We build filling and packing cells for pharmaceutical and diagnostics plants, and fit each with small arms that move vials, trays and test kits. We need a cleanroom SCARA robot arm with four axes, delivered without its controller, at 600 a year.

1. Carry 6 kg, gripper included, at 650 mm reach, with a 210 mm vertical stroke.
2. Reach 440°/s at the shoulder, 700°/s at the elbow, 2,000 mm/s in the lift and 2,500°/s in tool rotation. Lift and rotation often run together.
3. Swing at least 130° each way at shoulder and elbow.
4. Return the tool axis to a taught point within ±0.02 mm.
5. Press downward with 200 N for up to one second.
6. Bolt to our pedestals with four M10 screws on a 150 mm square, at the pedestal's edge. Stand within 200 x 310 mm, loose plugs aside.
7. The tool end must rise to 40 mm above the pedestal top and sink to 140 mm below it. Nothing may stand higher than 820 mm.
8. Weigh no more than 36 kg, so that two people can set it in place.
9. Take our grippers, which clamp on a 20 h7 round end over 30 mm, with a 12 mm passage for a hose.
10. Bring an air line of 4 mm tube, one of 6 mm and eight signal wires to the outer arm.
11. Suit ISO class 5 rooms and daily wiping, and meet IP54.
12. Run from our 200 V cabinets. With power off, hold the load up; a person must be able to free a trapped hand.
13. Survive a full-speed, full-load overrun at either arm joint with only cheap parts lost.
14. Keep its positions through a power cut. Anything that runs down is changed from outside with the power on, and zero is reset where the arm stands.
15. Aim at 9,500 euros ex works.

---

**What the brief comes down to**

The hardest case is 6 kg at 650 mm with the arm stretched. The payload alone gives 6 × 0.65² = 2.5 kg m² about the shoulder; with the arms I estimate 6.8. At 440°/s (7.7 rad/s) that is 0.5 × 6.8 × 7.7² = 200 J, which the shoulder's stop must absorb. The lift moves about 8 kg, or 78 N of weight.

**Reach and joints**

1. **Arms of 350 and 300 mm.** They add up to the reach. The shoulder swings ±148° and the elbow ±150°.

2. **Strain wave reducers at both arm joints.** A planetary gear with 3 arc minutes of play would let the tool wander 650 × 0.00087 = 0.57 mm, far outside ±0.02. At the shoulder I take a 50:1 unit of size 25, which gives 51:1 with its flexspline held. An 80:1 unit would need 440 / 6 × 81 = 5,940 rpm, above the roughly 5,600 that this size allows.

3. **The elbow motor rides on the second arm.** In the base it would need a belt through the first arm. Moving its 1.3 kg would save only 1.3 × 0.35² = 0.16 kg m² of 6.8, and the belt would add stretch.

4. **Opposed reducer pockets.** The shoulder unit enters the first arm from below and the elbow unit from above. They share 31 mm of height, which helps to keep the arm low.

**Lift and rotation on one shaft**

5. **A hollow ball screw spline, 20 mm with a 14 mm bore.** One nut lifts and the other turns it, so both motors stay still. A carriage with its own screw would have to lift the 2 kg geared rotation motor too, against 8 kg moved now. The shaft's end is the gripper's seat, with 38 mm free.

6. **Belts.** The lift motor drives its nut through 21 and 36 teeth, 1.71:1. With 20 teeth, lift and rotation together would need (3,000 + 417) × 1.8 = 6,150 rpm of a 6,000 rpm motor, and the lift would drop to about 1,940 mm/s. Rotation runs through a 10:1 gearbox and a 50/42 belt, 11.9:1 in all. Both motors have brakes, because the shaft would screw itself down through a held lift nut if it were free to turn.

| Axis | Needs | Has |
|---|---|---|
| Shoulder | 440 / 6 × 51 = 3,740 rpm | 600 W, 6,000 rpm; gear 51 N m rated, 127 peak |
| Elbow | 700 / 6 × 51 = 5,950 rpm | 400 W, 6,000 rpm; gear 33 N m rated, 73 peak |
| Lift | 78 N of weight and about 20 N from the bellows | 152 N rated, 457 peak |
| Rotation | screw reaction, 457 × 0.04 / 2π = 2.9 N m | 6.5 N m rated, 14 peak |

The shoulder's crossed roller bearing carries about 120 N m of tilt from dead weight, an estimate to set against the supplier's rating. The reducer's 12 M4 screws, at about 5 kN each and a friction of 0.1, hold 12 × 5,000 × 0.1 × 0.051 = 306 N m. The adapter's eight stainless M6 are the weakest ring, at an estimated 215 N m against 127.

**Keeping dirt in and water out**

7. **Bellows over both ends of the shaft.** One stock polyurethane size serves both, which saves a special mould. Sealed bearings at the moving ends let the shaft turn without twisting them. The two bellows trade air through the arm.

8. **An outside conduit.** Leads through the joints would need hollow drives, but a 14 mm motor shaft fills each axis; offset motors and more belts would crowd the 180 mm foot. The 17.5 mm hose holds 158 mm² of leads and tubes in 240 mm². Suction draws air from the arm through the rest. The hose's arm end turns in a sealed bearing, so it is not twisted.

**Stopping 200 J cheaply**

9. **Hard pins and soft buffers.** At 148.5° a steel stud ploughs into an aluminium buffer in the base. At about 260 MPa over 10 × 8.5 mm the buffer yields at 22 kN, so 10 mm of travel can take 220 J. The drive's push can add 127 × 0.09 = 11 J to the 200, a thin margin on estimates that point 13 must widen. A 20 mm pin and two buffers do the same at the elbow, from 150.5°.

**Structure, shaped by 600 a year and the price**

10. **Sand-cast A356 for base, first arm and frame.** A billet for the first arm would be 498 × 164 × 73 mm, or 16 kg, and its closed hollow could not be milled. Die-casting tools are hard to repay at this volume. Base and first arm take one core each, and the frame none.

11. **A moulded ABS cover with a 3 mm wall.** A metal ring on six posts carries the clamp load at its nose, so the plastic does not creep under the screws.

**Making**

- Castings: outer walls drafted by 1.2° or more, blended corners, then milled seats. Each joint's seat and dowel hole are cut in one set-up.
- Cover: moulded, with draft, an even wall and hollow corners of at least R1.5.
- Adapters, nut holder, nut pulleys, elbow cap, swivel housing, cover ring and bellows ends: turned 6061-T6, with mating seats in one chucking where they must run true. The bellows plate is milled.
- Plates and brackets: laser-cut steel, bent where needed. The exposed conduit plate and user panel are stainless, and the shoulder cap is aluminium.
- Flat gaskets: die-cut rubber, 1 mm squeezed to 0.8, or 2 mm to 1.6.
- Stop stud: turned 42CrMo4, hardened. Stop collars: turned C45. Swivel sleeve: turned acetal. Buffers: laser-cut 1050-H14.
- Bought: motors, reducers, screw spline, belts, motor pulleys, bearings, seals, bellows, glands and sockets.

**Cables and air**

- Shoulder motor leads stay in the base. Those for the outer arm pass through the conduit and are tied at both ends.
- Power, encoder and brake plugs have different keys. Two clips hold leads off the rotation belt.
- Sockets and air inlets sit on the rear plate; the user's outlets sit on a panel in the cover's rear slope.
- Four AA cells behind an outside lid keep the encoder counts.

**Assembly**

1. Build each joint drive on the bench: seal, motor, reducer, then the cam.
2. Fit the shoulder drive to the base, then the first arm on its output.
3. Fit the elbow drive to the frame, and the frame to the first arm.
4. Insert the shaft with its spline nut from below. Fit the rotation motor, the lift motor and the screw nut, and tension the belts by sliding the motor plates.
5. Fit brackets, panel and harness, and plug in with the arm open. Lower the cover.
6. Fit the bellows and their ends, close the base, insert the cells and set zero.

For service the upper bellows and its end pieces come off first; the cover then slides up the conduit with every plug still in. A loose 8 x 7 x 20 mm key in matching slots sets zero at each arm joint; a gauge on the shaft's flat and tip sets the other two axes.

**Check against the brief**

1. Payload, reach and stroke: met by layout, 6 kg, 650 mm and 210 mm. With the shaft fully down, a full-speed shoulder swing puts 6 × 7.7² × 0.65 = 230 N on the tip and bends the shaft by 3 mm or more. With the elbow at full speed too it is about 840 N, so the shaft must be raised before fast swings.
2. Speeds: met, the elbow with only 50 rpm to spare. Lift and rotation together take the lift motor to 3,417 × 36 / 21 = 5,858 rpm, of its 6,000. The rotation motor needs 2,500 / 6 × 11.9 = 4,960 rpm. At peak torque the shoulder needs some 90° to reach full speed.
3. Swing: met, ±148° and ±150°, and still ±130° once the stops of point 13 are moved, but not in every combination. With the elbow folded past about 135° and the shoulder turned far back, the outer arm can strike the base's rear or the conduit, so the controller must bar that corner.
4. Repeatability: to be tested. Gearbox play leaves about 2.5 arc minutes in rotation, which shows on off-centre tools.
5. 200 N press: met for short presses, within 457 N peak but above 152 N rated.
6. Mounting: met, four M10 on a 150 mm square and 180 x 277 mm with the sockets.
7. Heights: met; tip from 49 mm above to 161 mm below, top at 744 mm with overtravel.
8. Mass: met, 32 kg of the 36 allowed, before point 13's clutch.
9. Gripper end: met, 38 mm free and a 14 mm bore.
10. Air and signals: met, a 4 mm tube, a 6 mm tube and an eight-pole socket.
11. ISO class 5 and IP54: to be tested, with suction that the buyer has yet to confirm. Daily wiping: not shown; the buyer must name the cleaning agents, and the ABS, bellows and bare metal ends be checked against them.
12. Supply and holding: met, with four 200 V motors. The lift brake holds 2π × 1.27 × (36 / 21) / 0.04 = 342 N against 78, as long as the rotation brake holds too. Release: not yet shown after a stop, when a button that keeps its 24 V frees both brakes and the 78 N load is lifted by hand; missed with the cabinet switched off. A battery in the cabinet, to which the buyer has yet to agree, must keep the button's 24 V alive then. The button also lets 8 kg fall if nobody holds the shaft, so a relay must short both motors' windings whenever their power is cut; how slowly the load then sinks, and how much harder it is to lift, has to be tested. The arm joints have no brakes; the force that pushes them off a hand must be measured.
13. Overrun: missed on paper for the elbow's reducer, the rest to be tested. The shoulder stud sees about 1,000 MPa in bending, close to yield, and may need replacing with its buffer. The arm stops at 22,000 × 0.112 / 6.8 = 360 rad/s², so the payload alone would put 6 × 0.65 × 0.3 × 360 = 420 N m on a rigid elbow; its reducer, with a 73 N m peak, is at risk. The blows also load the reducers' bearings sideways, by an estimated 18 kN at the shoulder and 23 kN at the elbow, to set against their static ratings. The shoulder stops near 153.7°, and the arm reaches the conduit's gland at 154.2°. The elbow stops near 153°, and the cover touches the first arm just past 154°. Both stops must start just past 130° and sink deeper into softer buffers. Even 22° of travel in place of 5.2° leaves 420 × 5.2 / 22 = 99 N m, so the elbow also needs a friction clutch that slips before its reducer suffers, at some cost in height and mass. Once it slips, the loaded outer arm swings on; what it can strike is still to be checked.
14. Positions, cells and zero: met. The cells last about 2,000 mAh / 0.2 mA = 10,000 hours without power and sit behind the outside lid; key and gauge set zero in place.
15. Price: not costed; suppliers' quotes for 600 a year are needed before release. Sand castings, one stock bellows size and die-cut gaskets serve it.

I have yet to work the power-off release, the relay that shorts the windings, the earlier, softer stops and the clutch into the model that follows. I won't release it for building until the hand release and the overrun are solved.

design.py (build123d, millimetres) builds the pieces and their assembly, and ends with product, the parts list, where each made piece names the folder of its shop programs. Its other words: bodies: what moves as one, the first standing still; joins: how the copies of a body hold; joints: a tree, each at 0 in the pose drawn; holds_by: the pair that keeps a setting, or hand, or load; stops: copies that meet at the end of a range; couples: gears, screws, belts and cables; springs: their two ends; cables: drawn only; order: each copy with the way it comes from, and how far; show: about six seconds of the product at work; stands: false if it is held, hung or bolted down; mounted: what a wall, door or bench holds; edge: stands at a table's edge; yearly: how many are made in a year; spec: the ratings, loads, sizes and flows of such a product; drives: what moves each axis; tools: tool points with their payload; unit: two parts of one bought reducer or screw. Part 1 of 5:

FILE: design.py
"""Four-axis cleanroom SCARA robot: 6 kg, 650 reach, 210 stroke; arm stretched along -x, shaft raised."""

import math
from collections import namedtuple
from functools import cache

from build123d import *


UP = (Align.CENTER, Align.CENTER, Align.MIN)
DOWN = (Align.CENTER, Align.CENTER, Align.MAX)


def tan(degrees):
    return math.tan(math.radians(degrees))


def polar(r, degrees, x=0):
    return (x + r * math.cos(math.radians(degrees)), r * math.sin(math.radians(degrees)))


def circle_of(r, count, first=0, x=0):
    """The places of a bolt circle."""
    return [polar(r, first + 360 * k / count, x) for k in range(count)]


def both_sides(*places):
    return [(x, side * y) for x, y in places for side in (1, -1)]


def corners(dx, dy, x=0, y=0):
    return [(x + i * dx, y + j * dy) for i, j in ((1, 1), (-1, 1), (-1, -1), (1, -1))]


# A set of like holes: mouths at height z, entered along way (-1: from above); kind is "tap", "clear", "drill" or "ream";
# size is the screw, or the diameter if drilled or reamed; sink is a counterbore's depth, or "cone" for a countersink.
Holes = namedtuple("Holes", "kind size places z depth way through sink", defaults=(-1, False, 0))
PITCH = {3: 0.5, 4: 0.7, 5: 0.8, 6: 1, 8: 1.25, 10: 1, 25: 1.5}
TAP_DRILL = {3: 2.5, 4: 3.3, 5: 4.2, 6: 5, 8: 6.8, 10: 9}
CLEARANCE = {3: 3.4, 4: 4.5, 5: 5.5, 6: 6.6, 10: 11}
COUNTERBORE = {4: 8, 8: 18, 10: 22}
COUNTERSINK = {3: 6.8, 4: 9.1}
DRILL_POINT, TAP_ROOM, REAM_ROOM = 140, 3, 1  # blind holes are drilled three pitches past the thread, or 1 past the reamer
PLAY, LEAD_IN = 0.015, 0.5  # a pilot's clearance on the radius; the chamfer of seats and spigots
CAST_BLEND, EDGE_BREAK = 3, 0.4  # inside corners of castings; the chamfer that the mill puts on their cut edges where a hand meets them
SHEET_RUBBER, GASKET, THICK_RUBBER, THICK_GASKET = 1, 0.8, 2, 1.6  # flat gaskets of 50 Shore A, free and squeezed
DOWEL, DOWEL_L, DOWEL_FIT = 4, 12, 0.03  # a dowel clocks each link on its drive: half of it is pressed in, and half slides


def dowel_hole(place, z, way=-1, pressed=True):
    return Holes("ream", DOWEL + (-DOWEL_FIT if pressed else DOWEL_FIT), [place], z, DOWEL_L / 2 + (not pressed), way)


# ---- Axes. Castings and covers have their own axis at x = 0 and keep the table as z = 0.
ARM1, ARM2, STROKE = 350, 300, 210
J1_RANGE, J2_RANGE, J4_RANGE = 148, 150, 720
J2_X, J3_X = -ARM1, -ARM1 - ARM2
# J1 and J2 are mastered where the robot stands: at zero, a loose 8 x 7 x 20 key slides into two slots that meet across the joint's seam
MASTER_KEY, MASTER_TURN = (8, 7), 30  # width and height; J1's slots point to the rear, J2's lie at this angle to the first arm
# Each hard stop is a hardened pin that sinks into a buffer of soft aluminium, which gives way at about 260 MPa and is replaced after an overrun
STOP_OVER, BUFFER_T, BUFFER_CORNER, GLUE = 0.5, 10, 6, 0.15  # degrees past the range at which they touch; the buffers' height, rear corners and glue gap

# ---- Servo motors: 60 mm flange, 50 pilot, four M5 on a 70 circle, keyed 14 shaft
MOTOR_SQUARE, MOTOR_CORNER_R, MOTOR_FLANGE, MOTOR_PILOT_R, MOTOR_PILOT_H = 60, 39, 6, 25, 3
MOTOR_SHAFT_R, MOTOR_SHAFT_L, MOTOR_NECK_R, MOTOR_NECK_H, MOTOR_STUB_R, ROTOR_R = 7, 30, 8.5, 5, 5, 16
MOTOR_SCREWS = circle_of(35, 4, 45)
KEY_W, KEY_PROUD, ENCODER_L, BRAKE_L = 5, 2, 22, 24
SOCKET, SOCKET_PROUD, SOCKET_DEEP, PLUG_L = 14, 8, 6, 12
POWER_RIB, ENCODER_RIB, BRAKE_RIB = 0, 2.5, -2.5  # each kind of socket has its key in another place, so that it takes no other kind's plug
STATOR_L, BRAKED = {"J1": 104, "J2": 80, "Lift": 56, "Roll": 56}, ("Lift", "Roll")  # the shaft keeps its height only while both nuts are held

# ---- Hat-type strain wave units with crossed roller bearing, sizes 25 and 20, measured from the seat face
Gear = namedtuple("Gear", "r bolt_r screw length ring_top spline_r spline_bolt_r spline_z top pitch_r seat_ring spline_ring")
J1_GEAR = Gear(55, 51, 4, 35, 26, 42.5, 38.5, 28, 39, 31.75, 90, 66)
J2_GEAR = Gear(45, 42, 3, 30, 22, 35, 31, 24, 33, 25.4, 74, 53)
GEAR_FLANGE, GEAR_RATIO, GEAR_BOLTS, SPLINE_BOLTS = 3, 51, 12, 16  # 50:1 gears give 51:1 with the flexspline held
O_RING, O_RING_GROOVE = 1.5, (2, 1.15)
ADAPTER_WEB, ADAPTER_RIM, MOTOR_POCKET_R = 17, 2.5, 41
CAM_HUB_R, CAM_WASHER_R, CAM_WASHER_T = 14, 10, 3
INPUT_SEAL_R, INPUT_SEAL_W = 26, 7  # a lip seal on the cam's hub keeps the grease from the motor
CAM_WASHER_Z = MOTOR_SHAFT_L - ADAPTER_WEB + 0.5
PORT_THREAD, PORT_PLUG_L, PORTS = 10, 8, (0, 18)  # the port over each cam takes grease and frees the motor while the arm stays on; the other lets the old grease out

# ---- Base
FOOT, FOOT_CORNER, FOOT_TOP, PAD = 180, 8, 15, 48
LEDGE_HALF, LEDGE_TO, LEDGE_BLEND = 66, 130, 8  # the foot runs on along both flanks of the box
BASE_UNDER, BASE_TOP, BASE_DRAFT = 6, 174, 1.25
COLUMN_R, BOX_REAR, BOX_HALF = 85.5, 169, 73.5  # at the top of the foot
FLANK = [(60, 40.8), (143, BOX_HALF)]  # the box flares from a waist behind the column
FLARE = math.degrees(math.atan2(FLANK[1][1] - FLANK[0][1], FLANK[1][0] - FLANK[0][0]))
WAIST_R, SHOULDER_R, BOX_CORNER = 22, 40, 6
BOX_STEP_X, BOX_TOP, GLAND_PAD_HALF = 108, 171, 46
BLOCK_X, BLOCK_TOP, BLOCK_EDGE = 116, 87, 2.5  # the low block on one flank
GLAND_X, GLAND_THREAD = 138, 25
GLAND_SEAT, GLAND_SEAT_X, GLAND_SEAT_HALF, GLAND_SEAT_R = 171.5, 103, 35, 10  # the conduit's plate lies in this recess, below the first arm's sweep
GLAND_WAY_R, GLAND_WAY_SPAN = 18, 12  # the opening under it passes the locknut, the anchor and the plugs
BASE_WALL, LIP, LIP_TOP, DECK_UNDER, DECK_BORE_R, J1_DRIVE_R = 10, 17, 24, 160, 45, 65.5
FOOT_HOLES = Holes("clear", 10, corners(75, 75), FOOT_TOP, FOOT_TOP, through=True, sink=2)  # four M10 on a 150 square
FOOT_RIM_R = COUNTERBORE[FOOT_HOLES.size] / 2 + 1  # one shallow cone breaks the edges of each spot face and of its hole
FOOT_DOWELS = Holes("ream", 6, [(-83, 58), (58, -83)], 0, 8, 1)  # they locate the robot on its table
J1_DRIVE_HOLES = Holes("tap", 6, circle_of(J1_DRIVE_R, 8, 22.5), BASE_TOP, BASE_TOP - DECK_UNDER, through=True)
BASE_DOWEL_HOLE = dowel_hole(polar(J1_DRIVE_R, 180), BASE_TOP)
CONDUIT_HOLES = Holes("tap", 4, [(GLAND_X - 24.5, 0), *both_sides((GLAND_X + 17, 23))], GLAND_SEAT, 6.5)
BOTTOM_HOLES = Holes("tap", 4, [*both_sides(polar(77, 155), polar(77, 115), polar(77, 65), (100, 48), (157, 62)), (160, 0)], BASE_UNDER, 9, 1)
EARTH_TAB, EARTH_TAB_HALF, EARTH_TAB_UNDER, EARTH_FLAT_X, EARTH_FLAT_Z = 135, 10, 12, 150, 14  # on the lip, at the rear
BASE_EARTH_HOLE = Holes("tap", 4, [(142, 0)], EARTH_FLAT_Z, LIP_TOP - EARTH_FLAT_Z, 1, True)
BOTTOM_T, BOTTOM_INSET, CONDUIT_T, CONDUIT_R, CONDUIT_EAR = 2, 1, 2, 23, 7

# ---- Connector plate, on the drafted rear face; its x runs along y
REAR_Z, REAR_PLATE, REAR_WINDOW, REAR_T = 92, (138, 156), (104, 124), 2
REAR = Plane((BOX_REAR - (REAR_Z - FOOT_TOP) * tan(BASE_DRAFT), 0, REAR_Z), x_dir=(0, 1, 0), z_dir=(1, 0, tan(BASE_DRAFT)))
REAR_HOLES = Holes("tap", 4, [*corners(62, 72), *corners(58, 24), *both_sides((0, 72))], 0, 6.5)  # but for the corners
POWER_AT, SIGNAL_AT, USER_IN_AT, EARTH_AT = (-28, -42), (10, -42), (37, -15), (40, -52)
AIR_IN_AT, SUCTION_AT = [(-15, -15), (-38, -15)], (10, -15)
# The battery case is closed toward the base and has its own lid, so the cells are changed from outside with the power on
CASE_AT, CASE_TUB, CASE_FLANGE, CASE_CORNER, CASE_DEEP, CASE_HIGH, LID_T = (0, 30), (66, 58), (86, 66), 4, 13, 6, 2
CASE_SCREWS, LID_SCREWS, CELL_PITCH, CELL_R, CELL_L = corners(38.5, 22), [(-38.5, 0), (38.5, 0)], 15.3, 7.15, 50.3  # four AA cells
BOARD, BOARD_T, BOARD_HOLES, BOARD_HOLE_D, STANDOFF_L, STANDOFF_HOLE_D = (36, 50), 1.6, corners(14, 21), 3.2, 8, 4.2
BATTERY_BOARD_AT = (90, 0)  # on the bottom plate

# ---- Panel parts, each with its sealing ring and nut; a mouth that is 0 deep is closed
Fitting = namedtuple("Fitting", "thread pitch length collar high mouth deep bore nut nut_t")
BIG_SOCKET, USER_SOCKET = Fitting(25, 1.5, 12, 31, 16, 22, 12, 0, 30, 4), Fitting(16, 1.5, 15, 20, 4, 12, 9, 0, 19, 3)
AIR_4, AIR_6, SUCTION = Fitting(10, 1, 20, 13, 9, 4, 12, 2.5, 13, 3), Fitting(12, 1, 20, 15, 10, 6, 13, 4, 15, 3), Fitting(14, 1, 20, 18, 12, 8, 14, 6, 17, 3)
BUTTON, LAMP = Fitting(12, 0.75, 18, 14, 1.5, 9, 1.5, 0, 14, 3), Fitting(8, 0.75, 18, 10, 2.5, 0, 0, 0, 10, 2)
PANEL_PLAY, CLINCH_HOLE_D = 0.3, {3: 4.2, 4: 5.4}

# ---- First arm
ARM_UNDER, ARM_TOP, HUMP_TOP, ARM_DRAFT = 176, 224, 249, 1.2
HUB_R, ELBOW_R, BEAM_HALF, HUB_BLEND, ELBOW_BLEND, ARM_EDGE = 82, 65.5, 42, 120, 70, 3.5
HUMP_FROM, HUMP_TO, HUMP_BEND = 55, 185, 0.25  # the radii about J1 at which the top begins and ends its fall; the convex share of it
ARM_WALL = 8
J1_SEAT, J2_FLOOR = 190, 188
J1_ROOF, J2_SEAT = J1_SEAT + J1_GEAR.top, J2_FLOOR + J2_GEAR.top
J1_SEAL_R, J1_SEAL_W, J1_SEAL_TOP, J2_SEAL_R, J2_SEAL_W, J2_SEAL_UNDER = 65, 8, 204, 52.5, 6, 207
J1_MOUTH_R, J1_MOUTH_TOP, SEAL_SHOULDER, SPLINE_PILOT = 75, 192, 2.5, 3
J1_FLANGE_R, J1_FLANGE_T, J1_SPIGOT_H = 72, 8, 3
SHOULDER_CAP_R, SHOULDER_CAP_T, CAP_GAP, HEAD_ROOM_R, HEAD_ROOM_Z = 52, 3, 0.2, 43.5, 241
ELBOW_CAP_R, ELBOW_CAP_UNDER, ELBOW_CAP_OFF, ELBOW_CAP_EDGE, ELBOW_CAP_ROOM_R, ELBOW_FACE = 51, 169, 7.5, 2, 41.5, 177.6
# J1's stop: the stud ploughs into a buffer in the base's flank with 22 kN. A run at full speed and load (200 J) ends after 10 mm, at 153.7 degrees; the arm clears the gland to 154.2
STUD_X, STUD_R, STUD_H = -112, 5, 10.5
STUD_THREAD, STUD_ROOT, STUD_IN, STUD_COLLAR, STUD_PLAY = 8, 30, 43, 1, 0.06  # its thick root sits in a pillar of the arm and takes the blow
BASE_BUFFER = (18, 20)  # length, width
# J2's stop: a pin in the first arm beds in the hollow face of a buffer in the frame's lug with 30 kN. A run at full speed and load (100 J) ends after 3.3 mm, at 153 degrees; the cover clears the hump to 154
STOP_R, PIN_R, PIN_L, PIN_PROUD, PILLAR_R = 77, 10, 45, 8, 17
BUFFER, BUFFER_SEAT, LUG_WALL, LUG_PAD_R = (16, 22), 4, 6, 34  # length, width; the hollow's depth; the lug's wall round the buffer; the pad that thickens the floor over it
STOP_PIN_HOLE = Holes("ream", 2 * PIN_R - DOWEL_FIT, [(J2_X + STOP_R, 0)], ARM_TOP, PIN_L - PIN_PROUD)
ELBOW_MILLED = 100  # the top is milled this far from J2, where the lug sweeps over it
ARM_TOOLING_HOLE = Holes("ream", 6, [(J2_X - 18, 0)], ELBOW_FACE, 5, 1)  # clocks the casting in its second set-up
J1_OUTPUT_HOLES = Holes("clear", J1_GEAR.screw, circle_of(J1_GEAR.spline_bolt_r, SPLINE_BOLTS), HEAD_ROOM_Z, HEAD_ROOM_Z - J1_ROOF, through=True)
J2_OUTPUT_HOLES = Holes("clear", J2_GEAR.screw, circle_of(J2_GEAR.spline_bolt_r, SPLINE_BOLTS, x=J2_X), ELBOW_FACE, J2_FLOOR - ELBOW_FACE, 1, True)
SHOULDER_CAP_SCREWS, ELBOW_CAP_SCREWS = circle_of(47, 4, 45), circle_of(46, 4, 45)
SHOULDER_SEAT = HUMP_TOP - SHOULDER_CAP_T - GASKET
SHOULDER_CAP_HOLES = Holes("tap", 3, SHOULDER_CAP_SCREWS, SHOULDER_SEAT, 6)
ELBOW_CAP_HOLES = Holes("tap", 3, [(x + J2_X + ELBOW_CAP_OFF, y) for x, y in ELBOW_CAP_SCREWS], ELBOW_FACE, 4.5, 1)
STUD_HOLE = Holes("tap", STUD_THREAD, [(STUD_X, 0)], ARM_UNDER, STUD_IN + 3, 1, sink=STUD_ROOT)
J1_PORTS, J2_PORTS = (holes._replace(kind="tap", size=PORT_THREAD, places=[(x + dx, 0) for dx in PORTS]) for holes, x in ((J1_OUTPUT_HOLES, 0), (J2_OUTPUT_HOLES, J2_X)))
SPLINE_DOWEL_TURN = 180 / SPLINE_BOLTS  # midway between two bolts
J1_DOWEL_HOLE = dowel_hole(polar(J1_GEAR.spline_bolt_r, SPLINE_DOWEL_TURN), J1_ROOF, 1)
J2_DOWEL_HOLE = dowel_hole(polar(J2_GEAR.spline_bolt_r, -SPLINE_DOWEL_TURN, J2_X), J2_FLOOR)

# ---- Second arm's cover, about J2
COVER_UNDER, COVER_TOP, COVER_WALL, COVER_EDGE = 234, 427, 3, 6
REAR_X, BROW_X, CHEEK_X, SIDE_R, SKIRT_SIDE_R = 7.5, -294, -60, 2500, 5000
COVER_ROWS = [(COVER_UNDER, 57, 75), (335, 53.9, 70.6), (435, 50.9, 61)]  # height, radius at the brow, radius at the rear
SKIRT_ROWS = [(COVER_UNDER, 69.3, 71), (305, 65.4, 68.8), (380, 55.3, 66)]  # height, radius at the nose, radius at the cheek
LEDGE_X, LEDGE_Z, LEDGE_RISE, LEDGE_EDGE = -345, 333.5, 6.5, 3.5  # the skirt's top climbs rearward at this angle
TOWER_R, TOWER_TOP, TOWER_DRAFT, TOWER_EDGE, TOWER_BLEND, TOWER_HOLE_R = 47.5, 416, 1.7, 2, 6, 32
BROW = [(-352, 325), (-262, 390), (-170, COVER_TOP)]  # the front slope: an arc through these
SLOPE, SLOPE_X, SLOPE_Z, SLOPE_ROUND = 30, 15, 406, 25  # the rear slope, through the foot of the strain relief
RIB_TURN, RIB_PROUD, RIB_TOP = 52, 0.8, 260  # two low ribs at the rear corners
RIM_LEAD_IN = 1.2  # leads the rim over its seal
COVER_BLEND, LEDGE_BACK = COVER_WALL / 2, 4  # the least radius of a hollow corner; the round behind the ledge's root, which keeps the wall even

# ---- User panel, under a window in the rear slope; its x runs down the slope. It stays on its brackets with the harness, and the cover lifts off along the conduit
PANEL = Plane((SLOPE_X, 0, SLOPE_Z), x_dir=(1, 0, -tan(SLOPE)), z_dir=(tan(SLOPE), 0, 1))
PANEL_FROM, PANEL_TO, PANEL_HALF, PANEL_T, PANEL_CORNERS = -34, 58, 48, 3, (6, 38)
PANEL_TOP = -COVER_WALL - THICK_GASKET
PANEL_UNDER = PANEL_TOP - PANEL_T
WINDOW_FROM, WINDOW_TO, WINDOW_HALF, WINDOW_CORNERS = -10, 58, 36.5, (8, 24)  # seen from above; the base's end of the conduit passes it, with its plate
COVER_SCREWS, PANEL_SCREWS = both_sides((-20, 42.5), (22, 42.5)), both_sides((-6, 42.5), (8, 42.5))
AIR_OUT_AT, USER_OUT_AT, BUTTON_AT, LAMP_AT = [(-17, 28), (22, -27)], (38, 0), (22, 27), (-17, -28)
BRACKET_T, BRACKET_BEND, BRACKET_Y, BRACKET_TOE, BRACKET_FOOT, BRACKET_TOP = 2, 2, 51, 65, 14, (-28, 30)
BRACKET_EDGE, BRACKET_SCREWS, BRAKE_BOARD_AT = 35.5, [(-7, 59), (7, 59)], (6, 355)

# ---- Belt drives: HTD 5M, 15 wide
BELT_PITCH, BELT_W, BELT_BACK, BELT_LAND, TOOTH_R, TOOTH_H = 5, 15, 1.17, 0.57, 1.5, 2.06
BELT_ROOM, CHANNEL_FLOOR = 2.5, 250  # the roll belt runs in a milled channel of the frame
Belt = namedtuple("Belt", "teeth nut_teeth motor_teeth z")
LIFT_BELT, ROLL_BELT = Belt(70, 36, 21, 366), Belt(126, 50, 42, 260)
PULLEY_FACE, PULLEY_FLANGE, PULLEY_HUB, PULLEY_PILOT, PULLEY_WEB = 18, 1.5, 8.5, 2, 6
GROOVE_R, GROOVE_DEEP, GROOVE_FLARE, TIP_ROUND = 1.52, 2.1, 6, 0.5  # HTD 5M grooves, cut to the width of the teeth so that the belts have no play
LEAD, GEARHEAD_RATIO, GEARHEAD_L, SUN_R, SUN_L = 40, 10, 34, 3, 13


def pitch_r(teeth):
    return teeth * BELT_PITCH / (2 * math.pi)


def centres(belt):
    """The distance between the pulleys at which the belt is taut."""
    r1, r2, span = pitch_r(belt.nut_teeth), pitch_r(belt.motor_teeth), 100
    for _ in range(20):
        lean = math.asin((r1 - r2) / span)
        span = (belt.teeth * BELT_PITCH - r1 * (math.pi + 2 * lean) - r2 * (math.pi - 2 * lean)) / (2 * math.cos(lean))
    return span


LIFT_X, ROLL_X = centres(LIFT_BELT) - ARM2, centres(ROLL_BELT) - ARM2  # about J2
BELT_OFF = MOTOR_NECK_H + PULLEY_HUB + PULLEY_FLANGE + PULLEY_FACE / 2  # from a motor's face to its belt
LIFT_FACE, ROLL_FACE = LIFT_BELT.z - BELT_OFF, ROLL_BELT.z + BELT_OFF
MOTOR_PLATE, MOTOR_PLATE_T, PLATE_SLOT, WASHER_T = (62, 110), 5, 5, 0.8
ENCODER_POCKET_R, ENCODER_POCKET_Z = 34.5, 238.5  # milled under the lift motor, with room for its plate to slide

# ---- Ball screw spline, 20 x 40, and what rides on it
SHAFT_R, SHAFT_TIP, SHAFT_BORE_R = 10, 49, 7  # tool face: 20 h7 for a split clamp
TOOL_FLAT, TOOL_FLAT_L = 1, 30  # it clocks the tool; J3 and J4 are mastered with a gauge that lies on the bellows plate's milled tab and takes this flat and the tip
JOURNAL_R, JOURNAL_Z = 8.5, 662  # the top is turned down below the tracks, so that the screw nut runs on from its transfer sleeve
NUT_R, NUT_L, RING_R, RING_L, RING_FLANGE_R, RING_FLANGE_T = 20, 47, 28, 24, 36, 6
NUT_SCREWS, RING_SCREWS = circle_of(15.5, 6), circle_of(32, 6, 30)
SPLINE_NUT_TOP = ROLL_BELT.z - PULLEY_FACE / 2 + PULLEY_PILOT
SCREW_NUT_UNDER = LIFT_BELT.z + PULLEY_FACE / 2 - PULLEY_PILOT
# J3's stops lie 4 mm past each end of the stroke. A bumper of 90 Shore A takes an overrun at full speed (16 J) in 3.5 mm, and a circlip behind its collar bears the 10 kN
COLLAR_R, COLLAR_W, COLLAR_SLIT, COLLAR_SCREW_X, COLLAR_SEAT, BUMPER_T, BUMPER_GRIP, OVERTRAVEL = 20, 12, 1.5, 15, (10.5, 6), 8, 0.5, 4
LOWER_BUMPER_Z = SPLINE_NUT_TOP - NUT_L - OVERTRAVEL - BUMPER_T
UPPER_BUMPER_Z = SCREW_NUT_UNDER + NUT_L + STROKE + OVERTRAVEL
LOWER_COLLAR_Z, UPPER_COLLAR_Z = LOWER_BUMPER_Z - COLLAR_W, UPPER_BUMPER_Z + BUMPER_T
Bearing, Circlip = namedtuple("Bearing", "bore_r split_r r w z"), namedtuple("Circlip", "groove_r groove_w t")
BEARING_W = 12
LOWER_BEARING, UPPER_BEARING = Bearing(SHAFT_R, 13.5, 21, BEARING_W, 91), Bearing(JOURNAL_R, 12.2, 20, BEARING_W, 720)  # 6004 and 6203 with lip seals
SHAFT_CLIP, JOURNAL_CLIP = Circlip(9.5, 1.3, 1.2), Circlip(8.1, 1.1, 1)  # DIN 471
CLIP_SEATS = {SHAFT_CLIP: [(LOWER_BEARING.z, -1), (LOWER_BEARING.z + BEARING_W, 1), (LOWER_COLLAR_Z, -1), (UPPER_COLLAR_Z + COLLAR_W, 1)],
              JOURNAL_CLIP: [(UPPER_BEARING.z, -1), (UPPER_BEARING.z + BEARING_W, 1)]}  # the face that each holds, and the side of it on which it lies
HOLDER_UNDER, CAP_TOP, CAP_R, CAP_FLANGE_TOP = 87, 740, 29.5, 732
END_R, END_SCREWS, PRESSER_T, END_SPIGOT_R, END_ROOM_R = 45.5, circle_of(40, 6, 30), 5.6, 25, 18.5
CUFF_R, CUFF_L, SEAT_TOP, SEAT_BORE_R, BAND_W, BAND_T, BAND_BITE = 32.5, 10, 420, 28, 9, 0.6, 0.1
COVER_RING_R, COVER_RING_T = 43.5, 5  # the cover's nose lies on this ring, whose spigot takes the screws' load
BELLOWS_R, BELLOWS_WALL, FOLDS, FOLD_R, OPEN_ROOT_R, SHUT_ROOT_R = 37, 0.5, 24, 0.85, 31.5, 30
PLATE_R, PLATE_UNDER, PLATE_TAB, PLATE_TAB_HALF, PLATE_POCKET_R, PLATE_POCKET_Z = 58, 209, 76, 26, 38, 215
PLATE_SCREWS, PLATE_STEP_R, PLATE_STEP_Z = [*circle_of(50, 4, 45), (67, 0)], 37.5, 205.5  # the lower bellows butts on this step
VENTS, VENT_D, PASSAGE_X, PASSAGE_HALF, PASSAGE_R = [polar(49, turn) for turn in (-18, 0, 18)], 12, 57, 23, 7  # the bellows trade 7 litres of air a second through the arm

# ---- Second arm's frame, about J2; but for its boss
BOSS_UNDER, NOSE_UNDER, FLOOR_TOP, FRAME_NOSE_R, FRAME_REAR_R, FRAME_DRAFT = 225, 227, 241, 64.5, 70, 1.2
DECK_R, DECK_Z, DECK_RING_R, DECK_TOP, J2_ADAPTER_R, J2_DRIVE_R = 61, 246, 53, 248, 50, 45.5
J2_ADAPTER_TOP = J2_SEAT + ADAPTER_WEB
SPINE_Y, SPINE_T, POST_R, NUT_BOSS_R, NUT_BOSS_TOP = 48, 11, 6.5, 40, 245
HOLDER_Z, HOLDER_FLANGE_R, HOLDER_FLANGE_T, HOLDER_PILOT_R, HOLDER_PILOT_H = 312, 55, 8, 45, 2.5
HOLDER_R, HOLDER_ROOM_R, HOLDER_TOP, HOLDER_ROOF, HOLDER_WINDOW = 44, 37, 388, 10, 31
SPINE_TOPS = [(-370, 308), (-245, 308), (-222, LIFT_FACE - 3), (-170, LIFT_FACE - 3), (-136, 276), (-66, 276), (-36, DECK_Z - 2)]
PLATE_POSTS = corners(20, SPINE_Y)
HOLDER_POSTS = both_sides(polar(49.5, 75), polar(49.5, 145))
FOAM_T, FOAM_IN, FOAM_SQUEEZE = 8, 3, 1.6  # the cover's seal: height, glued land on the floor, oversize in the cover's rim
J2_DRIVE_HOLES = Holes("clear", 5, circle_of(J2_DRIVE_R, 6), DECK_TOP, DECK_TOP - J2_ADAPTER_TOP, through=True)
BRACKET_HOLES = Holes("tap", 4, both_sides(*BRACKET_SCREWS), DECK_TOP, 10)
HOLDER_HOLES = Holes("tap", 5, [(x - ARM2, y) for x, y in HOLDER_POSTS], HOLDER_Z, 14)
LIFT_HOLES = Holes("tap", 4, [(x + LIFT_X, y) for x, y in PLATE_POSTS], LIFT_FACE, 12)
ROLL_HOLES = Holes("tap", 4, [(x + ROLL_X, y) for x, y in PLATE_POSTS], ROLL_FACE - MOTOR_PLATE_T, 12)
RING_HOLES = Holes("tap", 4, [(x - ARM2, y) for x, y in RING_SCREWS], NOSE_UNDER, 12, 1)
PLATE_HOLES = Holes("tap", 4, [(x - ARM2, y) for x, y in PLATE_SCREWS], NOSE_UNDER, 8, 1)
VENT_HOLES = Holes("drill", VENT_D, [(x - ARM2, y) for x, y in VENTS], NOSE_UNDER, FLOOR_TOP - NOSE_UNDER, 1, True)
FRAME_DOWEL_HOLE = dowel_hole(polar(J2_DRIVE_R, -90), J2_ADAPTER_TOP, 1)
FRAME_TOOLING_HOLE = Holes("ream", 6, [(-ARM2 - 48, 0)], NOSE_UNDER, 6, 1)  # clocks the casting in its second set-up
FRAME_EARTH_R, FRAME_EARTH_TURN = 47, 30
FRAME_EARTH_HOLE = J2_DRIVE_HOLES._replace(kind="tap", size=4, places=[polar(FRAME_EARTH_R, FRAME_EARTH_TURN)])

# ---- Conduit and its spiral strain reliefs (M25x1.5)
CONDUIT_D, CONDUIT_BORE, RELIEF_L, RELIEF_THREAD_L, RELIEF_TURNS, RELIEF_PITCH = 20, 17.5, 130, 8, 7, 12.3
RELIEF_BODY, RELIEF_BODY_H, RELIEF_NECK_R, RELIEF_NUT, RELIEF_NUT_R, RELIEF_NUT_UNDER, RELIEF_NUT_TOP = 30, 5, 14, 33, 18, 9, 30  # the body's hexagon, and the cap nut's with its rounded corners
# An anchor under the base's gland reaches round its locknut to the harness, which is tied to it
HARNESS_R, ANCHOR_T, ANCHOR_R, ANCHOR_W, ANCHOR_NECK, ANCHOR_REACH, ANCHOR_LEAN, ANCHOR_L, ANCHOR_BEND = CONDUIT_BORE / 2, 1.5, 17.5, 16, 12, 22, 25, 43, 1.5
TIE_W, TIE_T, TIE_HEAD, TIE_Z = 3.6, 1.2, (4.6, 6.4, 6.2), -37

# ---- Swivel: the arm's gland is screwed into an acetal sleeve that turns in a sealed 6805 bearing, so that the conduit is never twisted and the leads never rub on metal; z = 0 is the panel's underside
SWIVEL_BEARING, SWIVEL_CLIP = Bearing(12.5, 14.4, 18.5, 7, -7), Circlip(11.95, 1.3, 1.2)
SWIVEL_R, SWIVEL_H, SWIVEL_LIP_R, SWIVEL_SCREWS = 25, 11, 17, circle_of(21.5, 4, 45)
SLEEVE_R, SLEEVE_TOP, SLEEVE_END, SLEEVE_BORE_R, SLEEVE_SHOULDER = 16.5, 13, -10, 9.25, (14, 0.5)
SLEEVE_THREAD_L, SLEEVE_RELIEF, SLEEVE_FLAT_H = 7.5, (12.75, 3), 8  # the thread's relief: radius, width; the spanner flats are as wide as the gland's body
TONGUE_SCREWS = [place for place in SWIVEL_SCREWS if place[0] > 0]
TONGUE_L, TONGUE_TIE_Z, TONGUE_FOOT = 20, -14, (21, 20, 4)  # the anchor under the swivel; its foot's reach, half width and corners


# ======== Shared features


def level(z, facing=1):
    return Plane((0, 0, z), x_dir=(1, 0, 0), z_dir=(0, 0, facing))


def nearest(things, *places):
    return [things.sort_by_distance(place)[0] for place in places]


def edges_at(part, z):
    return [edge for edge in part.edges() if all(abs((edge @ t).Z - z) < 1e-3 for t in (0, 0.5, 1))]


def chamfered(points):
    """A turned outline of (r, z) corners; a third number chamfers that corner."""
    out = []
    for k, (r, z, *size) in enumerate(points):
        for r1, z1, *_ in (points[k - 1], points[(k + 1) % len(points)]) if size else ():
            share = size[0] / math.hypot(r1 - r, z1 - z)
            out.append((r + (r1 - r) * share, z + (z1 - z) * share))
        out += [] if size else [(r, z)]
    return out


def section(points, rounds=()):
    """Half a round piece's section, ready to revolve about z; rounds are (r, z, radius)."""
    with BuildSketch(Plane.XZ) as half:
        with BuildLine():
            Polyline(*chamfered(points), close=True)
        make_face()
        for r, z, radius in rounds:
            fillet(nearest(half.vertices(), (r, z)), radius)
    return half.sketch


def ring(r0, r1, z0, z1):
    return [(r0, z0), (r1, z0), (r1, z1), (r0, z1)]


def ream_drill(d):
    return round(d - 0.2, 1) if d < 13 else round(d) - 0.25


def hole_form(holes):
    """One hole of a set, from its mouth down: counterbore or countersink, shank or thread, tap drill and point."""
    r, deep = (CLEARANCE[holes.size] if holes.kind == "clear" else holes.size) / 2, holes.depth + holes.through
    if holes.sink == "cone":
        points = [(COUNTERSINK[holes.size] / 2, 0), (r, r - COUNTERSINK[holes.size] / 2)]
    elif holes.sink:
        points = [(COUNTERBORE[holes.size] / 2, 0), (COUNTERBORE[holes.size] / 2, -holes.sink), (r, -holes.sink)]
    else:
        points = [(r, 0)]
    points.append((r, -deep))
    if holes.kind in ("tap", "ream") and not holes.through:
        r, past = (TAP_DRILL[holes.size] / 2, TAP_ROOM * PITCH[holes.size]) if holes.kind == "tap" else (ream_drill(holes.size) / 2, REAM_ROOM)
        points += [(r, -deep), (r, -deep - past)]
        deep += past
    with BuildPart() as form:
        revolve(section([(0, 0), *points, (0, -deep - (0 if holes.through else r / tan(DRILL_POINT / 2)))]))
    return form.part


def drill(*sets, on=Plane.XY):
    """Cuts sets of holes in the part that is being built."""
    for holes in sets:
        form = hole_form(holes)
        add([on * Pos(x, y, holes.z) * Rot(180 * (holes.way > 0), 0, 0) * form for x, y in holes.places], mode=Mode.SUBTRACT)


def pierce(places, d):
    """Cuts round holes in the sketch that is being built."""
    with Locations(*places):
        Circle(d / 2, mode=Mode.SUBTRACT)


def oval(z, x0, r0, x1, r1, side_r=None):
    """Two round ends at height z, joined by tangent lines, or by tangent arcs of side_r."""
    span = x1 - x0
    if side_r:
        along = (span**2 + (side_r - r0) ** 2 - (side_r - r1) ** 2) / (2 * span)
        t0, t1 = math.degrees(math.acos(-along / (side_r - r0))), math.degrees(math.acos((span - along) / (side_r - r1)))
    else:
        t0 = t1 = math.degrees(math.acos((r0 - r1) / span))
    with BuildSketch(level(z)) as plan:
        with BuildLine():
            ThreePointArc(polar(r0, -t0, x0), (x0 - r0, 0), polar(r0, t0, x0))
            ThreePointArc(polar(r1, t1, x1), (x1 + r1, 0), polar(r1, -t1, x1))
            for side in (1, -1):
                ends = polar(r0, side * t0, x0), polar(r1, side * t1, x1)
                RadiusArc(*ends, side * side_r) if side_r else Line(*ends)
        make_face()
    return plan.sketch


def discs(z, r, places=((0, 0),)):
    with BuildSketch(level(z)) as plan:
        with Locations(*places):
            Circle(r)
    return plan.sketch


def ring_gasket(r0, r1, screws, hole_d):
    with BuildSketch() as outline:
        Circle(r1)
        Circle(r0, mode=Mode.SUBTRACT)
        pierce(screws, hole_d)
    return flat_piece(outline.sketch, SHEET_RUBBER)


def flat_piece(outline, thickness):
    with BuildPart() as piece:
        extrude(outline, amount=thickness, dir=(0, 0, 1))
    return piece.part


def turned_piece(outline, *holes, rounds=()):
    with BuildPart() as piece:
        revolve(section(outline, rounds))
        drill(*holes)
    return piece.part


def master_slot(r0, r1, turn=0, x=0):
    """A slot for the mastering key, from radius r0 to r1 about a joint."""
    with BuildSketch() as slot:
        with Locations(Pos(x, 0) * Rot(0, 0, turn)):
            with Locations(((r0 + r1) / 2, 0)):
                SlotOverall(r1 - r0, MASTER_KEY[0])
    return slot.sketch


def buffer_plan(size, front, grow=0, run_out=0):
    """A buffer whose face lies at x = front; with grow and run_out, its pocket."""
    with BuildSketch() as plan:
        with Locations((front - run_out, 0)):
            Rectangle(size[0] + run_out + grow, size[1] + 2 * grow, align=(Align.MIN, Align.CENTER))
        fillet(plan.vertices() if run_out else plan.vertices().group_by(Axis.X)[-1], BUFFER_CORNER)
    return plan.sketch


# ======== Base

# A buffer's origin is the pin's centre as it touches, and its x points into the buffer
BASE_STOPS = [Pos(*polar(-STUD_X, side * (180 - J1_RANGE - STOP_OVER))) * Rot(0, 0, side * (FLARE - 90)) for side in (1, -1)]
J1_SLOT_DEEP = (MASTER_KEY[1] - ARM_UNDER + BASE_TOP) / 2


def base_plan(z, inset=0):
    """Column and rear box at height z, with their draft."""
    less = inset + (z - FOOT_TOP) * tan(BASE_DRAFT)
    (x0, y0), (x1, y1) = FLANK
    flare = math.radians(FLARE)
    half = [(x0 / 2, y0 - x0 / 2 * math.tan(flare) - less / math.cos(flare)), (x1 + less * math.tan(flare / 2), y1 - less), (BOX_REAR - less, y1 - less)]
    with BuildSketch(level(z)) as plan:
        Circle(COLUMN_R - less)
        Polygon(*[(x, -y) for x, y in half], *half[::-1], align=None)
        fillet(nearest(plan.vertices(), *both_sides(half[1])), SHOULDER_R - 2 * less)
        fillet([v for v in plan.vertices() if 0 < v.X < COLUMN_R and abs(v.Y) > 1], WAIST_R + less)
        fillet(nearest(plan.vertices(), *both_sides(half[2])), BOX_CORNER - inset / 8)
    return plan.sketch


def pad_plan(z):
    """The foot's four corner pads, seen from below; they stand clear of the bottom plate."""
    edge, inner = FOOT / 2, FOOT / 2 - PAD
    with BuildSketch() as pad:
        Polygon((edge, inner), (edge, edge), (inner, edge), (inner, edge - 9), (edge - 9, inner), align=None)
        Circle(COLUMN_R + 6, mode=Mode.SUBTRACT)
        fillet(nearest(pad.vertices(), (edge, edge)), FOOT_CORNER)
        fillet(nearest(pad.vertices(), (edge, inner), (inner, edge), (inner, edge - 9), (edge - 9, inner)), CAST_BLEND)
    with BuildSketch() as rear_pad:
        Polygon((edge, edge - 29), (edge, edge), (inner - 8, edge), (inner - 8, edge - 5), (edge - 24, edge - 29), align=None)
        fillet(nearest(rear_pad.vertices(), (edge, edge)), FOOT_CORNER)
        fillet(nearest(rear_pad.vertices(), (edge, edge - 29), (inner - 8, edge), (inner - 8, edge - 5), (edge - 24, edge - 29)), CAST_BLEND - 1)
    with BuildSketch(level(z, -1)) as plan:
        add([rear_pad.sketch, Rot(0, 0, 90) * pad.sketch])
        mirror(about=Plane.XZ)
    return plan.sketch


@cache
def base_skin(stock=0):
    """The base's outer body; stock stands on the deck, under the pads and on both gasket faces."""
    with BuildPart() as block:
        with BuildSketch(level(BASE_UNDER)):
            with Locations((BLOCK_X, -BOX_HALF - 0.8)):
                RectangleRounded(BOX_REAR - BLOCK_X - BOX_CORNER, 22, 5, align=Align.MIN)
        extrude(amount=BLOCK_TOP - BASE_UNDER, taper=BASE_DRAFT)
        fillet(edges_at(block.part, BLOCK_TOP), BLOCK_EDGE)
    with BuildPart() as skin:
        extrude(base_plan(BASE_UNDER), amount=BASE_TOP + stock - BASE_UNDER, taper=BASE_DRAFT)
        with BuildSketch(Plane.YZ.offset(BOX_STEP_X)):  # the box's shoulders fall away beside the conduit's pad
            shoulder = [(GLAND_PAD_HALF - 10, BASE_TOP + 3), (GLAND_PAD_HALF + 8, BOX_TOP + 1), (FOOT / 2, BOX_TOP - 2), (FOOT / 2, BASE_TOP + 3)]
            Polygon(*shoulder, align=None)
            mirror(about=Plane.YZ)
        extrude(amount=FOOT / 2, mode=Mode.SUBTRACT)
        add(block.part)
        with BuildSketch(level(BASE_UNDER)) as foot:
            RectangleRounded(FOOT, FOOT, FOOT_CORNER)
            Rectangle(LEDGE_TO, 2 * LEDGE_HALF, align=(Align.MIN, Align.CENTER))
            fillet(nearest(foot.vertices(), *both_sides((FOOT / 2, LEDGE_HALF))), LEDGE_BLEND)
        extrude(amount=FOOT_TOP - BASE_UNDER, taper=BASE_DRAFT)
        fillet([e for e in edges_at(skin.part, FOOT_TOP) if max(abs((e @ 0.5).X), abs((e @ 0.5).Y)) < COLUMN_R + 1], CAST_BLEND)
        extrude(pad_plan(BASE_UNDER), amount=BASE_UNDER + stock, taper=BASE_DRAFT)
        if stock:
            extrude(base_plan(BASE_UNDER, BOTTOM_INSET / 2), amount=-stock, taper=BASE_DRAFT)
            with BuildSketch(Plane.YZ.offset(BOX_REAR - BASE_WALL / 2)):
                with Locations((0, BASE_UNDER)):
                    Trapezoid(2 * (BOX_HALF - BOX_CORNER) - 1, BOX_TOP - BASE_UNDER - 1, 90 - BASE_DRAFT, align=(Align.CENTER, Align.MIN))
            extrude(amount=BASE_WALL)
            split(bisect_by=REAR.offset(stock), keep=Keep.BOTTOM)
    return skin.part


@cache
def base_room(stock=0):
    """What the core leaves: the room, the opening in the bottom lip, the rear window and the deck's bore."""
    with BuildSketch(level(EARTH_TAB_UNDER)) as tab:
        with Locations((EARTH_TAB, 0)):
            Rectangle(BOX_REAR - LIP - EARTH_TAB, 2 * EARTH_TAB_HALF, align=(Align.MIN, Align.CENTER))
        with Locations((BOX_REAR - LIP, 0)):
            Rectangle(CAST_BLEND, 2 * (EARTH_TAB_HALF + CAST_BLEND), align=(Align.MIN, Align.CENTER))
        fillet([v for v in tab.vertices() if abs(v.Y) < EARTH_TAB_HALF + 1], CAST_BLEND - 0.5)
    with BuildPart() as room:
        extrude(base_plan(LIP_TOP, BASE_WALL), amount=DECK_UNDER - LIP_TOP, taper=BASE_DRAFT)
        fillet(edges_at(room.part, LIP_TOP) + edges_at(room.part, DECK_UNDER), CAST_BLEND)
        extrude(base_plan(BASE_UNDER, LIP), amount=LIP_TOP - BASE_UNDER + 1)
        extrude(tab.sketch, amount=LIP_TOP - EARTH_TAB_UNDER, mode=Mode.SUBTRACT)
        with BuildSketch(REAR.offset(5)):
            RectangleRounded(*REAR_WINDOW, 10)
        extrude(amount=-LIP)
        extrude(discs(DECK_UNDER - 1, DECK_BORE_R - stock), amount=BASE_TOP - DECK_UNDER + 4)
    return room.part


def gland_way(r=GLAND_WAY_R):
    with BuildSketch() as way:
        with Locations((GLAND_X, 0)):
            SlotCenterToCenter(GLAND_WAY_SPAN, 2 * r, rotation=90)
    return way.sketch


def gland_recess():
    """For the conduit's plate; it runs out at the rear, and drains."""
    with BuildSketch() as recess:
        with Locations((GLAND_SEAT_X, 0)):
            RectangleRounded(FOOT / 2, 2 * GLAND_SEAT_HALF, GLAND_SEAT_R, align=(Align.MIN, Align.CENTER))
    return recess.sketch


def base_pockets():
    return [at * buffer_plan(BASE_BUFFER, STUD_R, GLUE, BUFFER_CORNER) for at in BASE_STOPS]


def base_slot():
    """It runs on into the conduit plate's recess, so that the key can be laid in behind the hub."""
    return master_slot(J1_FLANGE_R + 1, GLAND_SEAT_X + MASTER_KEY[0])


def make_base_buffer():
    return flat_piece(buffer_plan(BASE_BUFFER, STUD_R), BUFFER_T)


def make_base():
    with BuildPart() as base:
        add(base_skin())
        add(base_room(), mode=Mode.SUBTRACT)
        chamfer([e for e in base.edges().filter_by(GeomType.CIRCLE).group_by(Axis.Z)[-1] if abs(e.radius - DECK_BORE_R) < 0.01], LEAD_IN)
        with Locations((EARTH_FLAT_X, 0, EARTH_FLAT_Z)):  # a bare flat for the earth lug
            Box(2 * EARTH_TAB_HALF, 4 * EARTH_TAB_HALF, CAST_BLEND, align=(Align.MAX, Align.CENTER, Align.MAX), mode=Mode.SUBTRACT)
        extrude(level(GLAND_SEAT) * gland_recess(), amount=BASE_TOP - GLAND_SEAT, mode=Mode.SUBTRACT)
        extrude(level(DECK_UNDER - 1) * gland_way(), amount=BASE_TOP - DECK_UNDER, mode=Mode.SUBTRACT)
        for pocket in base_pockets():
            extrude(level(BASE_TOP) * pocket, amount=-BUFFER_T, mode=Mode.SUBTRACT)
        extrude(level(BASE_TOP) * base_slot(), amount=-J1_SLOT_DEEP, mode=Mode.SUBTRACT)
        drill(FOOT_HOLES, FOOT_DOWELS, J1_DRIVE_HOLES, BASE_DOWEL_HOLE, CONDUIT_HOLES, BOTTOM_HOLES, BASE_EARTH_HOLE)
        with Locations(*[(x, y, FOOT_TOP) for x, y in FOOT_HOLES.places]):
            Cone(0, FOOT_RIM_R, FOOT_RIM_R / tan(DRILL_POINT / 2), align=DOWN, mode=Mode.SUBTRACT)
        drill(REAR_HOLES, on=REAR)
    return base.part


def bottom_outline(open_middle=False):
    with BuildSketch() as outline:
        add(base_plan(0, BOTTOM_INSET))
        if open_middle:
            add(base_plan(0, LIP), mode=Mode.SUBTRACT)
        pierce(BOTTOM_HOLES.places, CLEARANCE[4])
    return outline.sketch


BOTTOM_PLATE_HOLES = Holes("drill", STANDOFF_HOLE_D, [(BATTERY_BOARD_AT[0] - y, BATTERY_BOARD_AT[1] + x) for x, y in BOARD_HOLES], BOTTOM_T, BOTTOM_T, through=True)


def make_bottom_plate():
    with BuildPart() as plate:
        extrude(bottom_outline(), amount=BOTTOM_T)
        drill(BOTTOM_PLATE_HOLES)
    return plate.part


def make_bottom_gasket():
    return flat_piece(bottom_outline(open_middle=True), SHEET_RUBBER)


def conduit_outline(open_middle=False):
    """A plate with three ears; it comes off with the gland and the harness."""
    with BuildSketch() as outline:
        add(gland_way(CONDUIT_R))
        for x, y in CONDUIT_HOLES.places:
            root = math.copysign(GLAND_WAY_SPAN / 2, y) * bool(y)
            ear = oval(0, 0, CONDUIT_R, math.hypot(x - GLAND_X, y - root), CONDUIT_EAR)
            add(Pos(GLAND_X, root) * Rot(0, 0, math.degrees(math.atan2(y - root, x - GLAND_X))) * ear)
        pierce(CONDUIT_HOLES.places, CLEARANCE[4])
        if open_middle:
            add(gland_way(), mode=Mode.SUBTRACT)
        else:
            pierce([(GLAND_X, 0)], GLAND_THREAD + PANEL_PLAY)
    return outline.sketch


def make_conduit_plate():
    return flat_piece(conduit_outline(), CONDUIT_T)


def make_conduit_gasket():
    return flat_piece(conduit_outline(open_middle=True), SHEET_RUBBER)


ANCHOR_X = HARNESS_R + ANCHOR_T / 2
ANCHOR_PATH = [(0, -ANCHOR_T / 2), (ANCHOR_REACH, -ANCHOR_T / 2), (ANCHOR_X, -ANCHOR_T / 2 - (ANCHOR_REACH - ANCHOR_X) / tan(ANCHOR_LEAN)), (ANCHOR_X, -ANCHOR_L)]  # the middle of the sheet
NOTCH = (TIE_W + 1, (ANCHOR_W - ANCHOR_NECK) / 2)  # keeps the tie in place: length, depth


def make_harness_anchor():
    """z = 0 is the face that lies against the conduit's plate."""
    with BuildPart() as anchor:
        with BuildSketch(Plane.XZ):
            with BuildLine() as middle:
                FilletPolyline(*ANCHOR_PATH, radius=ANCHOR_BEND + ANCHOR_T / 2)
            trace(middle.line, ANCHOR_T)
        extrude(amount=ANCHOR_W / 2, both=True)
        extrude(discs(0, ANCHOR_R), amount=-ANCHOR_T)
        extrude(discs(0, (GLAND_THREAD + PANEL_PLAY) / 2), amount=-ANCHOR_T, mode=Mode.SUBTRACT)
        with Locations(*[(ANCHOR_X, side * ANCHOR_W / 2, TIE_Z) for side in (1, -1)]):
            Box(2 * ANCHOR_T, 2 * NOTCH[1], NOTCH[0], mode=Mode.SUBTRACT)
    return anchor.part


def tongue_foot():
    """The flat foot of the swivel's anchor, behind its bend."""
    reach, half, corner = TONGUE_FOOT
    start = ANCHOR_X + ANCHOR_BEND + ANCHOR_T / 2
    with BuildSketch() as foot:
        with Locations((start, 0)):
            Rectangle(reach - start, 2 * half, align=(Align.MIN, Align.CENTER))
        fillet(foot.vertices().group_by(Axis.X)[-1], corner)
        pierce(TONGUE_SCREWS, CLEARANCE[3])
    return foot.sketch

def make_swivel_anchor():
    """z = 0 is the face that lies against the swivel's housing."""
    with BuildPart() as anchor:
        with BuildSketch(Plane.XZ):
            with BuildLine() as middle:
                FilletPolyline((TONGUE_FOOT[0], -ANCHOR_T / 2), (ANCHOR_X, -ANCHOR_T / 2), (ANCHOR_X, -TONGUE_L), radius=ANCHOR_BEND + ANCHOR_T / 2)
            trace(middle.line, ANCHOR_T)
        extrude(amount=ANCHOR_W / 2, both=True)
        extrude(tongue_foot(), amount=-ANCHOR_T)
        with Locations(*[(ANCHOR_X, side * ANCHOR_W / 2, TONGUE_TIE_Z) for side in (1, -1)]):
            Box(2 * ANCHOR_T, 2 * NOTCH[1], NOTCH[0], mode=Mode.SUBTRACT)
    return anchor.part


SWIVEL_HOUSING = [(SWIVEL_BEARING.r, 0, 0.3), (SWIVEL_R, 0, 0.3), (SWIVEL_R, -SWIVEL_H, LEAD_IN), (SWIVEL_LIP_R, -SWIVEL_H, LEAD_IN), (SWIVEL_LIP_R, SWIVEL_BEARING.z), (SWIVEL_BEARING.r, SWIVEL_BEARING.z)]
SWIVEL_HOLES = Holes("tap", 3, SWIVEL_SCREWS, 0, SWIVEL_H, through=True)
THREAD_END = SLEEVE_TOP - SLEEVE_THREAD_L
SLEEVE_FLOOR, SLEEVE_GROOVE = THREAD_END - SLEEVE_RELIEF[1], (SWIVEL_BEARING.z, SWIVEL_BEARING.z - SWIVEL_CLIP.groove_w)


def sleeve_outline(thread_r):
    """Head, shoulder and journal; the bore is chamfered for the leads."""
    (shoulder_r, step), journal_r = SLEEVE_SHOULDER, SWIVEL_BEARING.bore_r
    return [(SLEEVE_BORE_R, SLEEVE_END, 1), (journal_r, SLEEVE_END, LEAD_IN), (journal_r, 0), (shoulder_r, 0), (shoulder_r, step), (SLEEVE_R, step, 0.3), (SLEEVE_R, SLEEVE_TOP, LEAD_IN),
            (thread_r, SLEEVE_TOP, GLAND_THREAD / 2 + 0.3 - thread_r), (thread_r, SLEEVE_FLOOR), (SLEEVE_BORE_R, SLEEVE_FLOOR, LEAD_IN)]


def make_swivel_housing():
    return turned_piece(SWIVEL_HOUSING, SWIVEL_HOLES)


def make_swivel_sleeve():
    with BuildPart() as sleeve:
        revolve(section(sleeve_outline(GLAND_THREAD / 2)))
        revolve(section(ring(0, SLEEVE_RELIEF[0], SLEEVE_FLOOR, THREAD_END)), mode=Mode.SUBTRACT)
        revolve(section(ring(SWIVEL_CLIP.groove_r, SLEEVE_R, *SLEEVE_GROOVE)), mode=Mode.SUBTRACT)
        with Locations(*[(0, side * (RELIEF_BODY + SLEEVE_R) / 2, SLEEVE_TOP) for side in (1, -1)]):
            Box(2 * SLEEVE_R, SLEEVE_R, SLEEVE_FLAT_H, align=DOWN, mode=Mode.SUBTRACT)
    return sleeve.part


REAR_PLATE_HOLES = Holes("drill", CLINCH_HOLE_D[3], [(x + CASE_AT[0], y + CASE_AT[1]) for x, y in CASE_SCREWS], REAR_T, REAR_T, through=True)


def pierce_for(*fittings):
    """Cuts the holes of panel parts, each given as its kind and place."""
    for kind, place in fittings:
        pierce([place], kind.thread + PANEL_PLAY)


def connector_outline():
    with BuildSketch() as outline:
        RectangleRounded(*REAR_PLATE, 5)
        pierce([*REAR_HOLES.places, EARTH_AT], CLEARANCE[4])
        with Locations(CASE_AT):
            RectangleRounded(*[size + 2 * PANEL_PLAY for size in CASE_TUB], CASE_CORNER + PANEL_PLAY, mode=Mode.SUBTRACT)
        pierce_for((BIG_SOCKET, POWER_AT), (BIG_SOCKET, SIGNAL_AT), (USER_SOCKET, USER_IN_AT), (SUCTION, SUCTION_AT), *zip((AIR_4, AIR_6), AIR_IN_AT))
    return outline.sketch


def make_connector_plate():
    with BuildPart() as plate:
        extrude(connector_outline(), amount=REAR_T)
        drill(REAR_PLATE_HOLES)
    return plate.part


def make_connector_gasket():
    with BuildSketch() as outline:
        RectangleRounded(*REAR_PLATE, 5)
        RectangleRounded(*REAR_WINDOW, 10, mode=Mode.SUBTRACT)
        pierce(REAR_HOLES.places, CLEARANCE[4])
    return flat_piece(outline.sketch, SHEET_RUBBER)


def board_blank():
    with BuildSketch() as outline:
        RectangleRounded(*BOARD, 2)
        pierce(BOARD_HOLES, BOARD_HOLE_D)
    return flat_piece(outline.sketch, BOARD_T)


def make_battery_board():
    return board_blank()


def make_brake_board():
    return board_blank()


# ======== J1 and J2 adapters: z = 0 is the reducer's seat, the motor lies below


def adapter_inside(gear):
    """From the rim that centres the reducer, through the input seal's seat, to the motor's pilot."""
    pilot = MOTOR_PILOT_R + PLAY
    return [(gear.r + PLAY, ADAPTER_RIM, LEAD_IN), (gear.r + PLAY, 0), (INPUT_SEAL_R, 0, LEAD_IN), (INPUT_SEAL_R, -INPUT_SEAL_W), (pilot, -INPUT_SEAL_W), (pilot, -ADAPTER_WEB, LEAD_IN)]


def reducer_holes(gear):
    return Holes("tap", gear.screw, circle_of(gear.bolt_r, GEAR_BOLTS, 15), 0, gear.length - gear.ring_top + 1.5)


MOTOR_HOLES = Holes("tap", 5, MOTOR_SCREWS, -ADAPTER_WEB, 11.5, 1)  # blind, so that no grease gets out
J1_FLANGE_Z = BASE_TOP - J1_SEAT
J1_SPIGOT_Z = J1_FLANGE_Z - J1_SPIGOT_H
J1_ADAPTER = [*adapter_inside(J1_GEAR), (MOTOR_POCKET_R, -ADAPTER_WEB), (MOTOR_POCKET_R, J1_SPIGOT_Z, LEAD_IN), (DECK_BORE_R - PLAY, J1_SPIGOT_Z, LEAD_IN), (DECK_BORE_R - PLAY, J1_FLANGE_Z),
              (J1_FLANGE_R, J1_FLANGE_Z, LEAD_IN), (J1_FLANGE_R, J1_FLANGE_Z + J1_FLANGE_T, LEAD_IN), (J1_GEAR.r + 4, J1_FLANGE_Z + J1_FLANGE_T), (J1_GEAR.r + 4, ADAPTER_RIM, LEAD_IN)]
J1_ADAPTER_HOLES = [reducer_holes(J1_GEAR), Holes("clear", 6, J1_DRIVE_HOLES.places, J1_FLANGE_Z + J1_FLANGE_T, J1_FLANGE_T, through=True), MOTOR_HOLES,
                    dowel_hole(*BASE_DOWEL_HOLE.places, J1_FLANGE_Z, 1, pressed=False)._replace(depth=J1_FLANGE_T, through=True)]
J2_ADAPTER = [*adapter_inside(J2_GEAR), (J2_ADAPTER_R - PLAY, -ADAPTER_WEB, LEAD_IN), (J2_ADAPTER_R - PLAY, ADAPTER_RIM, LEAD_IN)]
J2_ADAPTER_HOLES = [reducer_holes(J2_GEAR), MOTOR_HOLES, MOTOR_HOLES._replace(places=J2_DRIVE_HOLES.places), dowel_hole(polar(J2_DRIVE_R, 90), -ADAPTER_WEB, 1, pressed=False)]


def make_j1_adapter():
    return turned_piece(J1_ADAPTER, *J1_ADAPTER_HOLES)


def make_j2_adapter():
    return turned_piece(J2_ADAPTER, *J2_ADAPTER_HOLES)


def annulus(r, bore_d):
    with BuildSketch() as outline:
        Circle(r)
        pierce([(0, 0)], bore_d)
    return outline.sketch


def make_cam_washer():
    return flat_piece(annulus(CAM_WASHER_R, CLEARANCE[4]), CAM_WASHER_T)


# ======== First arm


def arm_plan(z):
    """Hub, beam and elbow boss, blended."""
    with BuildSketch(level(z)) as plan:
        Circle(HUB_R)
        with Locations((J2_X, 0)):
            Circle(ELBOW_R)
            Rectangle(ARM1, 2 * BEAM_HALF, align=(Align.MIN, Align.CENTER))
        fillet(nearest(plan.vertices(), *both_sides((-BEAM_HALF, BEAM_HALF))), HUB_BLEND)
        fillet(nearest(plan.vertices(), *both_sides((J2_X + BEAM_HALF, BEAM_HALF))), ELBOW_BLEND)
    return plan.sketch


def arm_dome(inset=0):
    """What lies under the arm's top: high over J1, and falling all round in an S to the beam."""
    high, low = HUMP_TOP - inset, ARM_TOP - inset
    turn = (HUMP_FROM + HUMP_BEND * (HUMP_TO - HUMP_FROM), high + HUMP_BEND * (low - high))
    with BuildPart() as dome:
        with BuildSketch(Plane.YZ):
            with BuildLine():
                Polyline((HUMP_TO, low), (ARM1 + 100, low), (ARM1 + 100, 0), (0, 0), (0, high), (HUMP_FROM, high))
                TangentArc((HUMP_FROM, high), turn, tangent=(1, 0))
                TangentArc((HUMP_TO, low), turn, tangent=(-1, 0))
            make_face()
        revolve()
    return Rot(0, 0, -90) * dome.part


def top_rim(part, z):
    """The edges between a body's wall and the faces that close its top, above z."""
    edges = [e for f in part.faces() if f.bounding_box().min.Z > z for e in f.edges()]
    return [e for e in edges if sum(e.is_same(other) for other in edges) == 1]


@cache
def arm_skin():
    with BuildPart() as skin:
        extrude(arm_plan(ARM_UNDER), amount=HUMP_TOP - ARM_UNDER + 2, taper=ARM_DRAFT)
        add(arm_dome(), mode=Mode.INTERSECT)
        fillet(top_rim(skin.part, ARM_TOP - 1), ARM_EDGE)
    return skin.part
